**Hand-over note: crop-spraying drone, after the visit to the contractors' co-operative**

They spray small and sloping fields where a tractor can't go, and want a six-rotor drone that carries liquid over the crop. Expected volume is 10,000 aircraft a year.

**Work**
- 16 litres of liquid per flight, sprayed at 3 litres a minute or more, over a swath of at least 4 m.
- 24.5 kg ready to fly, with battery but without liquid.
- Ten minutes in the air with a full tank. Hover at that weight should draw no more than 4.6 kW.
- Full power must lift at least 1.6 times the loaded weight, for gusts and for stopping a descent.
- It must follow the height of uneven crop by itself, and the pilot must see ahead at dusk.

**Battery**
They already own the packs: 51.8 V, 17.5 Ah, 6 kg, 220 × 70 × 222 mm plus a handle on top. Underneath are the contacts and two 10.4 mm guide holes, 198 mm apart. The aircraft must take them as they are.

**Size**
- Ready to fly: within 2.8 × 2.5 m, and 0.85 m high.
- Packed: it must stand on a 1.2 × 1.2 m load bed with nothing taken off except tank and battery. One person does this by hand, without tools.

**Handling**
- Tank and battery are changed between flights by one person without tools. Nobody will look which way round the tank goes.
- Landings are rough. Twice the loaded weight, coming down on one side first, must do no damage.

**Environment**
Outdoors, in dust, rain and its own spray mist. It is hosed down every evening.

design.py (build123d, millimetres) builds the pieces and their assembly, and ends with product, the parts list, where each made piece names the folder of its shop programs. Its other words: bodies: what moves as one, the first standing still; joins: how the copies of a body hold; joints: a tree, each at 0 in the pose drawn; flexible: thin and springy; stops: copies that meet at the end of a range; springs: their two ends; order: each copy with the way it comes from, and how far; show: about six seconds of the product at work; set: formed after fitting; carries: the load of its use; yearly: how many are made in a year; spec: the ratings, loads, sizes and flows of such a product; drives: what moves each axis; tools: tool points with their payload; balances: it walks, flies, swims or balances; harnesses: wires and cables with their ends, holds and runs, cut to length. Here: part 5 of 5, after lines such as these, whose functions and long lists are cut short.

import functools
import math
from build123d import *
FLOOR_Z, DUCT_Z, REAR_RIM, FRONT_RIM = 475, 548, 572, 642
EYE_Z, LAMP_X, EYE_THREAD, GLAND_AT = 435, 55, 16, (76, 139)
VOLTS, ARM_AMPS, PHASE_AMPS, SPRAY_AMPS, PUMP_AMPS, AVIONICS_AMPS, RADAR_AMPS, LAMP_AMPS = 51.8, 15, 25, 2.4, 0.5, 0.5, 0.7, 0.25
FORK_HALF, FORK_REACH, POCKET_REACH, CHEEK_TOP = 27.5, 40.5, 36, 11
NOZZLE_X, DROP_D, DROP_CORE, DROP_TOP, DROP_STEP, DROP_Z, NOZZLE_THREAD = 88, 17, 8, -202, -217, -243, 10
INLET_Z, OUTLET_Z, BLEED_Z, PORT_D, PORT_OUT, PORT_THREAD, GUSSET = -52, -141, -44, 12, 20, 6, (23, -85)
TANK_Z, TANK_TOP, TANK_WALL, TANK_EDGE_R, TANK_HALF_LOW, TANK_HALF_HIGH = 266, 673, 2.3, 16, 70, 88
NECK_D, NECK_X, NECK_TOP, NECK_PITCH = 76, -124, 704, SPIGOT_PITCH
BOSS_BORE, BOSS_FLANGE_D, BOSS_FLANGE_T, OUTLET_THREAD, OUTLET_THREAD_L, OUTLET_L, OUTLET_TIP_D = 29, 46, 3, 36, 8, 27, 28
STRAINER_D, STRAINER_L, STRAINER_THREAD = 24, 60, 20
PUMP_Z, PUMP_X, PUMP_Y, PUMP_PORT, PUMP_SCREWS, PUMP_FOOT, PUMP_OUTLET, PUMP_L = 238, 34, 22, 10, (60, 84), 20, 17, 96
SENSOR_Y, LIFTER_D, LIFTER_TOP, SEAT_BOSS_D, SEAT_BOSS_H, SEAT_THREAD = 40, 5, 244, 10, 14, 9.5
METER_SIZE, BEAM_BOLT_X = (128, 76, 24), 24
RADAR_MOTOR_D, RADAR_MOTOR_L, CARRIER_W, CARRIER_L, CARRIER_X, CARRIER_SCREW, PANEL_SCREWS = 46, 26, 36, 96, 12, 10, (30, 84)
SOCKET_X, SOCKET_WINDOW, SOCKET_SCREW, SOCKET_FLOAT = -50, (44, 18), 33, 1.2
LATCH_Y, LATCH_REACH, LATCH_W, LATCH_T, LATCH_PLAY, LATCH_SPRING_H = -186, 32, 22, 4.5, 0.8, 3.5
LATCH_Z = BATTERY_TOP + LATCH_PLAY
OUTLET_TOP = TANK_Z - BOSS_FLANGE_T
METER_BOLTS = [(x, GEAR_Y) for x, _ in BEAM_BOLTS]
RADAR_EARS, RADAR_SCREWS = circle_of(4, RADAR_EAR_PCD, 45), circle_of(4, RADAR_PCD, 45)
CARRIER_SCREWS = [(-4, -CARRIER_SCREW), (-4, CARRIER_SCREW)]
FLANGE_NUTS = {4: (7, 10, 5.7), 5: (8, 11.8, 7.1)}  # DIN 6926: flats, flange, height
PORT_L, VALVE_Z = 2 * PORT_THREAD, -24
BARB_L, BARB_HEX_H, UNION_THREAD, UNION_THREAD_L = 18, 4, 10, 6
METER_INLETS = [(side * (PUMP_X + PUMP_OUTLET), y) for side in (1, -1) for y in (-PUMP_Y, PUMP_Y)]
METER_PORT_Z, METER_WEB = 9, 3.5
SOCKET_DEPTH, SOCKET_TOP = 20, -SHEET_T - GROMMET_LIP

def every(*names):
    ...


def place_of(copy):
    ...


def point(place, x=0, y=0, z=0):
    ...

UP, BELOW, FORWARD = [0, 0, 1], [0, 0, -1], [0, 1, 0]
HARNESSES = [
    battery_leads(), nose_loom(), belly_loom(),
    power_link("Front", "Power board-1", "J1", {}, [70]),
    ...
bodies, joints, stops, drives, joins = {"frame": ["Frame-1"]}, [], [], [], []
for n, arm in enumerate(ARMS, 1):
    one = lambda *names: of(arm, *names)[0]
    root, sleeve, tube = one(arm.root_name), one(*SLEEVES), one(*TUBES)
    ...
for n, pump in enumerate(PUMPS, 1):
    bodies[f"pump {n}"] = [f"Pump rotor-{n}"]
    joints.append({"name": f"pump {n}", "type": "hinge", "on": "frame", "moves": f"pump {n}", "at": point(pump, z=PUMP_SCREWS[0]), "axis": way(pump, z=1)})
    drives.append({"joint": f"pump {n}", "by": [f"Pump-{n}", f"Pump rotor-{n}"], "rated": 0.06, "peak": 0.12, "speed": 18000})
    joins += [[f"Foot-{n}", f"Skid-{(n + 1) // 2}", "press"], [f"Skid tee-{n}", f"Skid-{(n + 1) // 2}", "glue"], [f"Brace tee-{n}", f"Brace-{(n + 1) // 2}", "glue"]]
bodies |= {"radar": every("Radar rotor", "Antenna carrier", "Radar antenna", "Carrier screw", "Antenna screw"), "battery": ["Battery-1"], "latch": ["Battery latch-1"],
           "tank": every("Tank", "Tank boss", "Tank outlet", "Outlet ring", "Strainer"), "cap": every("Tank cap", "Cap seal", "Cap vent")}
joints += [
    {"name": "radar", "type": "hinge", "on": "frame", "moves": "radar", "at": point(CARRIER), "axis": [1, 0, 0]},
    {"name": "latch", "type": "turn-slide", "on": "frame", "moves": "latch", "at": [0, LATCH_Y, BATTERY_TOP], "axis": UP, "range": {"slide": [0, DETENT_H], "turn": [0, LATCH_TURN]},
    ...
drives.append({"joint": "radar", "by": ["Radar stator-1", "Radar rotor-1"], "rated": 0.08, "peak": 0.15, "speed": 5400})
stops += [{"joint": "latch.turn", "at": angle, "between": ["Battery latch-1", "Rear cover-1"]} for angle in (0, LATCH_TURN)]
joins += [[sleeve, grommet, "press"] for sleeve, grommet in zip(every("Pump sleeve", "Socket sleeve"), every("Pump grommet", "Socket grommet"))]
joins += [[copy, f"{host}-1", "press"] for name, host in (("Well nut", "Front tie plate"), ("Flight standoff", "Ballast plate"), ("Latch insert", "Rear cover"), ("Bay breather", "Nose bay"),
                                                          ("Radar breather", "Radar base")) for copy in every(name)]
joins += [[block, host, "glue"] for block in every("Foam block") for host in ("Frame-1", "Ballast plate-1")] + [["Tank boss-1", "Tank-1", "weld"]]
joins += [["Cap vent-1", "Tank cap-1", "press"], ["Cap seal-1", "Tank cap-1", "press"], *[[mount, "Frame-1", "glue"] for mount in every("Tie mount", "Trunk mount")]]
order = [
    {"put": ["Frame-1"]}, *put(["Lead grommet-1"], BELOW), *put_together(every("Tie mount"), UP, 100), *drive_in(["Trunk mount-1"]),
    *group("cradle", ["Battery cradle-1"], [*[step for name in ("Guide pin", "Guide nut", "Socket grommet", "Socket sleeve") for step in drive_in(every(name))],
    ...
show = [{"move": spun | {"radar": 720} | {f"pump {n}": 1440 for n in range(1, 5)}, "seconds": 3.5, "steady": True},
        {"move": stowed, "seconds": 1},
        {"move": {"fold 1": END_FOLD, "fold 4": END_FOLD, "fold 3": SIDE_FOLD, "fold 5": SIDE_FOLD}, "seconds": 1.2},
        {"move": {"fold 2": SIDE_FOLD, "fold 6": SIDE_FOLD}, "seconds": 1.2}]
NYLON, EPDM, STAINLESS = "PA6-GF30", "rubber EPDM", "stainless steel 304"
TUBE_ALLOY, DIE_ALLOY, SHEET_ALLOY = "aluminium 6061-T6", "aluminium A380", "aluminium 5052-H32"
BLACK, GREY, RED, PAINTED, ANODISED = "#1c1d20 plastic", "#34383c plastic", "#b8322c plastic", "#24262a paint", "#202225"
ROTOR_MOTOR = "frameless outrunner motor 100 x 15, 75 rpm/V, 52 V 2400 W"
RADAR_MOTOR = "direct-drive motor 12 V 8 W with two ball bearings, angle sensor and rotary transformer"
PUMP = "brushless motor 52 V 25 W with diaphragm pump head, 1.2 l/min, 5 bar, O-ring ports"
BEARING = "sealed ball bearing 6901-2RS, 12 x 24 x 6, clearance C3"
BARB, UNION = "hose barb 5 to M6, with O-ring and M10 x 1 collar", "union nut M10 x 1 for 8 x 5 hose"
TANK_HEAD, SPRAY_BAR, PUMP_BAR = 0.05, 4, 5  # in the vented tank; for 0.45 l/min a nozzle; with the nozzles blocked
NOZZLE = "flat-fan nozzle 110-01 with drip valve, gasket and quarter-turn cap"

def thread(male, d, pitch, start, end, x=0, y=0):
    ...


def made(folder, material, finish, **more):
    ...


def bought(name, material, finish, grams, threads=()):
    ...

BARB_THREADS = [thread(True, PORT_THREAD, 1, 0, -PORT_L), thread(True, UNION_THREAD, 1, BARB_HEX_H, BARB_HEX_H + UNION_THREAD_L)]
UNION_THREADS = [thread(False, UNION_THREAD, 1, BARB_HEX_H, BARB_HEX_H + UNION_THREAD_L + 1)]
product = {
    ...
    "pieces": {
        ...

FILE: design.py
        "Front tie plate": made("front_tie_plate", SHEET_ALLOY, ANODISED),
        "Rear tie plate": made("rear_tie_plate", SHEET_ALLOY, ANODISED),
        "Stowage stalk": made("stowage_stalk", SHEET_ALLOY, ANODISED),
        "Front gasket": made("front_gasket", "foam", "black rubber"),
        "Front cover": made("front_cover", "ASA", GREY),
        "Rear gasket": made("rear_gasket", "foam", "black rubber"),
        "Rear cover": made("rear_cover", "ASA", GREY),
        "Right duct cover": made("right_duct_cover", NYLON, BLACK),
        "Left duct cover": made("left_duct_cover", NYLON, BLACK),
        "Nose bay": made("nose_bay", "ASA", BLACK),
        "Bay gasket": made("bay_gasket", "foam", "black rubber"),
        "Power board": made("power_board", "FR4", "green"),
        "Loom bridge": made("loom_bridge", NYLON, BLACK),
        "Ballast plate": made("ballast_plate", STAINLESS, STAINLESS),
        "Flight board": made("flight_board", "FR4", "green"),
        "Flight hood": made("flight_hood", "ASA", BLACK),
        "Spray board": made("spray_board", "FR4", "green"),
        "Battery cradle": made("battery_cradle", SHEET_ALLOY, ANODISED),
        "Battery latch": made("battery_latch", NYLON, BLACK),
        "Right hinge root": made("right_hinge_root", DIE_ALLOY, PAINTED),
        "Left hinge root": made("left_hinge_root", DIE_ALLOY, PAINTED),
        "End hinge root": made("end_hinge_root", DIE_ALLOY, PAINTED),
        "Right front arm tube": made("right_front_arm_tube", TUBE_ALLOY, ANODISED),
        "Left front arm tube": made("left_front_arm_tube", TUBE_ALLOY, ANODISED),
        "Rear arm tube": made("rear_arm_tube", TUBE_ALLOY, ANODISED),
        "End arm tube": made("end_arm_tube", TUBE_ALLOY, ANODISED),
        "Knuckle": made("knuckle", NYLON, BLACK),
        "Lock collar": made("lock_collar", "PBT-GF30", BLACK),
        "Nose lock sleeve": made("lock_sleeve", NYLON, RED),
        "Lock sleeve": made("lock_sleeve", NYLON, BLACK),
        "Motor mount": made("motor_mount", NYLON, BLACK),
        "Front light cover": made("light_cover", "PC", "#a01c30 plastic"),
        "Rear light cover": made("light_cover", "PC", GREY),
        "Motor deck": made("motor_deck", DIE_ALLOY, PAINTED),
        "Deck gasket": made("deck_gasket", "foam", "black rubber"),
        "Speed controller": made("speed_controller", "FR4", "green"),
        "Motor base": made("motor_base", DIE_ALLOY, PAINTED),
        "Motor bell": made("motor_bell", DIE_ALLOY, "#3c4044 paint"),
        "Motor shaft": made("motor_shaft", "stainless steel 303", "stainless steel"),
        "Blade clamp": made("blade_clamp", TUBE_ALLOY, ANODISED),
        "Blade pin": made("blade_pin", "stainless steel 303", "stainless steel"),
        "Anticlockwise blade": made("anticlockwise_blade", NYLON, BLACK),
        "Clockwise blade": made("clockwise_blade", NYLON, BLACK),
        "Nozzle hanger": made("nozzle_hanger", NYLON, GREY),
        "Stem plug": made("stem_plug", "acetal (POM)", BLACK),
        "Hose clip": made("hose_clip", "TPU", BLACK),
        "Leg socket": made("leg_socket", DIE_ALLOY, PAINTED),
        "Nut plate": made("nut_plate", TUBE_ALLOY, ANODISED),
        "Leg": made("leg", TUBE_ALLOY, "#3c4044"),
        "Skid tee": made("skid_tee", NYLON, BLACK),
        "Brace tee": made("brace_tee", NYLON, BLACK),
        "Skid": made("skid", "aluminium 7075-T6", ANODISED),
        "Foot": made("foot", EPDM, "black rubber"),
        "Brace": made("brace", TUBE_ALLOY, ANODISED),
        "Beam saddle": made("beam_saddle", "aluminium 6063-T6", ANODISED),
        "Cross beam": made("cross_beam", TUBE_ALLOY, ANODISED),
        "Pump bracket": made("pump_bracket", SHEET_ALLOY, ANODISED),
        "Valve seat": made("valve_seat", "PP", BLACK),
        "Tank": made("tank", "HDPE", "#d2be1e plastic"),
        "Tank cap": made("tank_cap", "PP", BLACK),
        "Cap seal": made("cap_seal", "foam", "black rubber"),
        "Radar bracket": made("radar_bracket", SHEET_ALLOY, ANODISED),
        "Radar base": made("radar_base", "ASA", BLACK),
        "Radar gasket": made("radar_gasket", "foam", "black rubber"),
        "Radome": made("radome", "ASA", BLACK),
        "Antenna carrier": made("antenna_carrier", SHEET_ALLOY, ANODISED),
        "Cover screw": {"bought": "TAPPING 2.9x13 stainless"},
        "Bay screw": {"bought": "TAPPING 2.9x13 stainless"},
        "Board screw": {"bought": "TAPPING 2.9x13 stainless"},
        "Bridge screw": {"bought": "TAPPING 2.9x13 stainless"},
        "Spray board screw": {"bought": "TAPPING 2.9x13 stainless"},
        "Light screw": {"bought": "TAPPING 2.9x13 stainless"},
        "Radome screw": {"bought": "TAPPING 2.9x13 stainless"},
        "Post screw": {"bought": "TAPPING 2.9x13 stainless"},
        "Snubber screw": {"bought": "TAPPING 2.9x13 stainless"},
        "Tie screw": {"bought": "ISO7380 M4x8 stainless"},
        "Well screw": {"bought": "ISO7380 M4x8 stainless"},
        "Backing nut": {"bought": "CLINCH M4"},
        "Well nut": {"bought": "CLINCH M4"},
        "Stalk screw": {"bought": "ISO7380 M4x16 stainless"},
        "Stalk nut": {"bought": "ISO10511 M4 stainless"},
        "Clip screw": {"bought": "ISO7380 M4x16 stainless"},
        "Bevel washer": bought("square bevel washer 4.5 x 12, 5 degrees", TUBE_ALLOY, ANODISED, 0.6),
        "Clip spacer": bought("spacer washer 4.5 x 12 x 2", TUBE_ALLOY, ANODISED, 0.5),
        "Stowage clip": bought("plastic-coated spring clip for 35 to 38 tube, 45 N to pull out", "stainless spring steel 301", BLACK, 9) | {"flexible": True},
        "Flight standoff": {"bought": "STANDOFF M3x12"},
        "Flight screw": {"bought": "ISO7380 M3x8 stainless"},
        "Snubber washer": bought("wide nylon washer 3.2 x 12 x 1", "PA6", BLACK, 0.1),
        "Foam block": bought("damping foam 12 x 12 x 10, adhesive on both faces, 0.6 N/mm", "foam", "grey rubber", 0.2),
        "Guide pin": bought("taper locating pin 10 x 38 with M5 stud", TUBE_ALLOY, ANODISED, 7, [thread(True, 5, 0.8, 0, -10)]),
        "Guide nut": {"bought": "ISO7040 M5 stainless"},
        "Seat screw": {"bought": "ISO4762 M4x12 stainless"},
        "Cradle bolt": {"bought": "ISO4762 M4x12 stainless"},
        "Cradle nut": bought("flange lock nut M4 with nylon insert, to DIN 6926", STAINLESS, STAINLESS, 1.3, [thread(False, 4, 0.7, 0, FLANGE_NUTS[4][2] - 1.5)]),
        "Strut screw": {"bought": "ISO7380 M4x12 stainless"},
        "Socket screw": {"bought": "ISO7380 M3x16 stainless"},
        "Latch screw": bought("shoulder screw 6 x 8, M5, to ISO 7379", STAINLESS, STAINLESS, 5, [thread(True, 5, 0.8, -8, -17.5)]),
        "Latch insert": {"bought": "INSERT M5x10"},
        "Latch spring": bought("wave spring 6.5 x 10, free height 6, 14 N/mm", "stainless steel 301", STAINLESS, 0.3),
        "Root bolt": {"bought": "ISO4762 M5x20 stainless"},
        "Root nut": bought("flange lock nut M5 with nylon insert, to DIN 6926", STAINLESS, STAINLESS, 2, [thread(False, 5, 0.8, 0, FLANGE_NUTS[5][2] - 1.5)]),
        "Hinge nut": {"bought": "ISO7040 M6 stainless"},
        "Knuckle rivet": bought("sealed blind rivet 4 x 8", SHEET_ALLOY, ANODISED, 0.5) | {"set": True},
        "Mount bolt": bought("flange button screw M5 x 55 with plain shank", STAINLESS, STAINLESS, 9, [thread(True, 5, 0.8, -39, -55)]),
        "Hanger bolt": bought("flange button screw M5 x 60 with plain shank", STAINLESS, STAINLESS, 9, [thread(True, 5, 0.8, -44, -60)]),
        "Mount nut": bought("flange lock nut M5 with nylon insert, to DIN 6926", STAINLESS, STAINLESS, 2, [thread(False, 5, 0.8, 0, FLANGE_NUTS[5][2] - 1.5)]),
        "Deck screw": bought("flange button screw M3 x 12, to ISO 7380-2", STAINLESS, STAINLESS, 0.8, [thread(True, 3, 0.5, 0, -12)]),
        "Controller screw": {"bought": "ISO7380 M3x6 stainless"},
        "Motor screw": {"bought": "ISO7380 M4x10 stainless"},
        "Shaft screw": {"bought": "ISO7380 M5x10 stainless"},
        "Clamp screw": {"bought": "ISO7380 M4x10 stainless"},
        "Pin screw": bought("flange button screw M5 x 8, to ISO 7380-2", STAINLESS, STAINLESS, 2.3, [thread(True, 5, 0.8, 0, -8)]),
        "Wave washer": {"bought": "DIN137 M10"},
        "Whip nut": {"bought": "ISO4035 M6"},
        "Leg socket bolt": {"bought": "ISO4762 M5x18 stainless"},
        "Leg bolt": {"bought": "ISO4762 M4x35 stainless"},
        "Leg nut": {"bought": "ISO10511 M4 stainless"},
        "Tee bolt": {"bought": "ISO7380 M4x40 stainless"},
        "Tee nut": {"bought": "ISO10511 M4 stainless"},
        "Beam bolt": {"bought": "ISO4762 M5x50 stainless"},
        "Beam nut": {"bought": "ISO7040 M5 stainless"},
        "Meter bolt": {"bought": "ISO4762 M5x35 stainless"},
        "Pump screw": {"bought": "ISO4762 M3x14 stainless"},
        "Radar screw": {"bought": "ISO4762 M3x12 stainless"},
        "Carrier screw": {"bought": "ISO7380 M3x6 stainless"},
        "Antenna screw": {"bought": "ISO7380 M3x6 stainless"},
        "Bearing outer ring": bought(BEARING, "bearing steel 100Cr6", "steel", 8),
        "Bearing inner ring": bought(BEARING, "bearing steel 100Cr6", "steel", 3),
        "Outlet ring": bought("ORING 39x2.5", "rubber FKM", "black rubber", 1.2),
        "Plug ring": bought("ORING 11.5x2", "rubber FKM", "black rubber", 0.3),
        "Radar ring": bought("ORING 38x1.5", "rubber FKM", "black rubber", 0.4),
        "Preload spring": bought("wave spring 12.3 x 15, free height 2, 40 N/mm", "stainless steel 301", STAINLESS, 0.2),
        "Lug sleeve": bought("knurled compression limiter 3.4 x 5 x 6", TUBE_ALLOY, "aluminium", 0.2),
        "Pump sleeve": bought("flanged sleeve 3.2 x 4.5 x 7", STAINLESS, STAINLESS, 1.1),
        "Socket sleeve": bought("flanged sleeve 3.2 x 4.5 x 7", STAINLESS, STAINLESS, 1.1),
        "Pump grommet": bought("isolation grommet 12 x 7 for a 9.5 hole", EPDM, "black rubber", 0.7),
        "Socket grommet": bought("isolation grommet 12 x 7 for a 9.5 hole", EPDM, "black rubber", 0.7),
        "Hinge pin": bought("shoulder screw 8 x 55, M6, to ISO 7379", STAINLESS, STAINLESS, 29, [thread(True, 6, 1, -2 * FORK_HALF, -2 * FORK_HALF - 11)]),
        "Beam spacer": bought("spacer sleeve 5.3 x 8 x 16.7", TUBE_ALLOY, "aluminium", 1.3),
        "Shaft washer": bought("wide washer 5.3 x 15 x 1.2", STAINLESS, STAINLESS, 1.5),
        "Blade washer": bought("PTFE washer 10.2 x 20 x 1.5", "PTFE", "white plastic", 1),
        "Hinge bush": bought("flanged polymer bush 8 x 10 x 10", "acetal (POM)", GREY, 0.6),
        "Antenna nut": bought("panel nut M12 x 1", STAINLESS, STAINLESS, 2, [thread(False, 12, 1, 0, 3)]),
        "Lamp nut": bought("panel nut M16 x 1", STAINLESS, STAINLESS, 3, [thread(False, EYE_THREAD, 1, 0, 3)]),
        "Bay grommet": bought("grommet 11.5 x 22 x 2.2", EPDM, "black rubber", 1.3),
        "Lead grommet": bought("grommet 17 x 22 x 3", EPDM, "black rubber", 1.5),
        "Arm grommet": bought("grommet 21 x 25 x 3.8", EPDM, "black rubber", 1.4),
        "Phase grommet": bought("grommet 7.6 x 11 x 2.2, potted with silicone", EPDM, "black rubber", 0.6),
        "Pod breather": bought("push-in membrane breather 6.6, IP67", EPDM, "black rubber", 0.3),
        "Bay breather": bought("push-in membrane breather 6.6, IP67", EPDM, "black rubber", 0.3),
        "Radar breather": bought("push-in membrane breather 6.6, IP67", EPDM, "black rubber", 0.3),
        "Tie mount": bought("self-adhesive cable tie mount 19 x 19", "PA6", BLACK, 1),
        "Trunk mount": bought("self-adhesive cable tie mount 19 x 19", "PA6", BLACK, 1),
        "Hose mount": bought("self-adhesive cable tie mount 19 x 19", "PA6", BLACK, 1),
        "Tube bung": bought("slit cable seal 35.4 x 8, two lips, hole 9.8", EPDM, "black rubber", 7),
        "Stator": bought(ROTOR_MOTOR, "electrical steel M270-35A", "copper", 370),
        "Magnet ring": bought(ROTOR_MOTOR, "mild steel S235", "#3c4044 paint", 150),
        "Thermal pad": bought("self-adhesive thermal gap pad 40 x 30 x 4, fitted at 3", "silicone", "grey rubber", 8),
        "Satellite antenna": bought("helical GNSS antenna with lead", "ASA", GREY, 30, [thread(True, 12, 1, 0, -6)]),
        "Whip aerial": bought("2.4 GHz whip aerial with U.FL jack", "ASA", BLACK, 10, [thread(True, 6, 1, 0, 7)]),
        "Camera": bought("wide-angle camera 12 V 1 W, IP67", TUBE_ALLOY, ANODISED, 35, [thread(True, EYE_THREAD, 1, 0, -9)]),
        "Lamp": bought("LED spot lamp 12 V 3 W, IP67", TUBE_ALLOY, "aluminium", 20, [thread(True, EYE_THREAD, 1, 0, -9)]),
        "Radio": bought("radio link with dual GNSS receiver, 12 V 4 W", TUBE_ALLOY, ANODISED, 85),
        "Battery": bought("battery pack 51.8 V 17.5 Ah, lithium polymer, with switch, fuse, protection, thermistor and a gauge on terminated CAN", "PC-ABS V0", "#5c6466 plastic", 6000),
        "Battery socket": bought("blade socket 60 V 200 A with anti-spark and data contacts and potted leads", "PBT-GF30 V0", BLACK, 90,
                                 [thread(False, 3, 0.5, SOCKET_TOP, SOCKET_TOP - 10, x) for x in (SOCKET_SCREW, -SOCKET_SCREW)]),
        "Hose barb": bought(BARB, "acetal (POM)", BLACK, 1.6, BARB_THREADS),
        "Meter barb": bought(BARB, "acetal (POM)", BLACK, 1.6, BARB_THREADS),
        "Union nut": bought(UNION, "acetal (POM)", BLACK, 1, UNION_THREADS),
        "Meter union nut": bought(UNION, "acetal (POM)", BLACK, 1, UNION_THREADS),
        "Bleed valve": bought("air bleed valve M6 with O-ring", "acetal (POM)", BLACK, 3, [thread(True, PORT_THREAD, 1, 0, -PORT_L)]),
        "Nozzle body": bought(NOZZLE, "acetal (POM)", BLACK, 16, [thread(True, NOZZLE_THREAD, 1.5, 0, 2 * NOZZLE_THREAD)]),
        "Nozzle cap": bought(NOZZLE, "acetal (POM)", RED, 8),
        "Nozzle tip": bought(NOZZLE, "acetal (POM)", "#d8642c plastic", 2),
        "Drip valve cap": bought(NOZZLE, "acetal (POM)", RED, 7),
        "Pump": bought(PUMP, "PP-GF30", BLACK, 170,
                       [{"male": False, "d": 3, "pitch": 0.5, "from": [0, -PUMP_FOOT, z], "to": [0, 7 - PUMP_FOOT, z]} for z in PUMP_SCREWS]),
        "Pump rotor": bought(PUMP, STAINLESS, STAINLESS, 50),

        "Flow meter": bought("electromagnetic flow meter, four channels, 12 V 1 W", "PP-GF30", BLACK, 210, [
            *[thread(False, 5, 0.8, 0, 11, *spot) for spot in METER_BOLTS],
            *[{"male": False, "d": PORT_THREAD, "pitch": 1, "from": [x, y, METER_PORT_Z], "to": [x, math.copysign(METER_SIZE[1] / 2, y), METER_PORT_Z]} for x, y in METER_INLETS]]),
        "Level sensor": bought("optical liquid sensor M6 with O-ring, 12 V", "PC", BLACK, 4, [thread(True, PORT_THREAD, 1, 0, -PORT_L)]),
        "Tank boss": bought("spin-weld tank fitting M36 x 2", "HDPE", BLACK, 6, [thread(True, OUTLET_THREAD, 2, 0, -OUTLET_THREAD_L)]),
        "Tank outlet": bought("self-closing tank outlet M36 x 2 with gasket", "PP", BLACK, 25,
                              [thread(False, OUTLET_THREAD, 2, 0, -OUTLET_THREAD_L), thread(False, STRAINER_THREAD, 1.5, -OUTLET_THREAD_L, -OUTLET_THREAD_L - 10)]),
        "Strainer": bought("finger strainer M20 x 1.5, 50 mesh", "PP", BLACK, 10, [thread(True, STRAINER_THREAD, 1.5, 0, -8)]),
        "Cap vent": bought("push-in breather valve 10", EPDM, "black rubber", 3),
        "Radar stator": bought(RADAR_MOTOR, TUBE_ALLOY, ANODISED, 75, [thread(False, 3, 0.5, 0, 7, *spot) for spot in RADAR_SCREWS]),
        "Radar rotor": bought(RADAR_MOTOR, TUBE_ALLOY, ANODISED, 45, [thread(False, 3, 0.5, RADAR_MOTOR_L, RADAR_MOTOR_L - 5.5, *spot) for spot in CARRIER_SCREWS]),
        "Radar antenna": bought("24 GHz radar front end, contactless supply and link", "PC", "#c8b070 plastic", 140,
                                [{"male": False, "d": 3, "pitch": 0.5, "from": [CARRIER_X - 1, 0, z], "to": [CARRIER_X - 7, 0, z]} for z in PANEL_SCREWS]),
    },
    "bodies": bodies,
    "joins": joins,
    "joints": joints,
    "stops": stops,
    "drives": drives,
    "springs": [{"copy": "Latch spring-1", "from": ["latch", [0, LATCH_Y, LATCH_Z + LATCH_T]], "to": ["frame", [0, LATCH_Y, LATCH_Z + LATCH_T + LATCH_SPRING_H]]}],
    "tools": [{"on": "Tank-1", "at": [0, 0, FLOOR_Z], "payload_kg": 16}],
    "balances": True,
    "harnesses": HARNESSES,
    "order": order,
    "show": show,
    "carries": [{"on": ["Tank-1"], "newtons": 160}],
    "spec": {"grams": 24500, "size": [None, None, 732], "volts": VOLTS, "watts": 4600, "run_hours": 0.17,
             "loads": [{"on": bell, "newtons": 132, "way": UP} for bell in every("Motor bell")] + [{"in": "Tank-1", "bar": TANK_HEAD}, {"in": "Nozzle hanger-1", "bar": PUMP_BAR}],
             "flows": [{"of": "water", "bar": TANK_HEAD, "in": [NECK_X, 0, TANK_TOP], "out": [LIFTER_D, 0, OUTLET_TOP - OUTLET_L + 4]},
                       {"of": "water", "bar": SPRAY_BAR, "in": point(place_of("Hose barb-1"), z=BARB_L - 3), "out": point(place_of("Hose barb-3"), z=BARB_L - 3), "bore": 2.5}]},
}
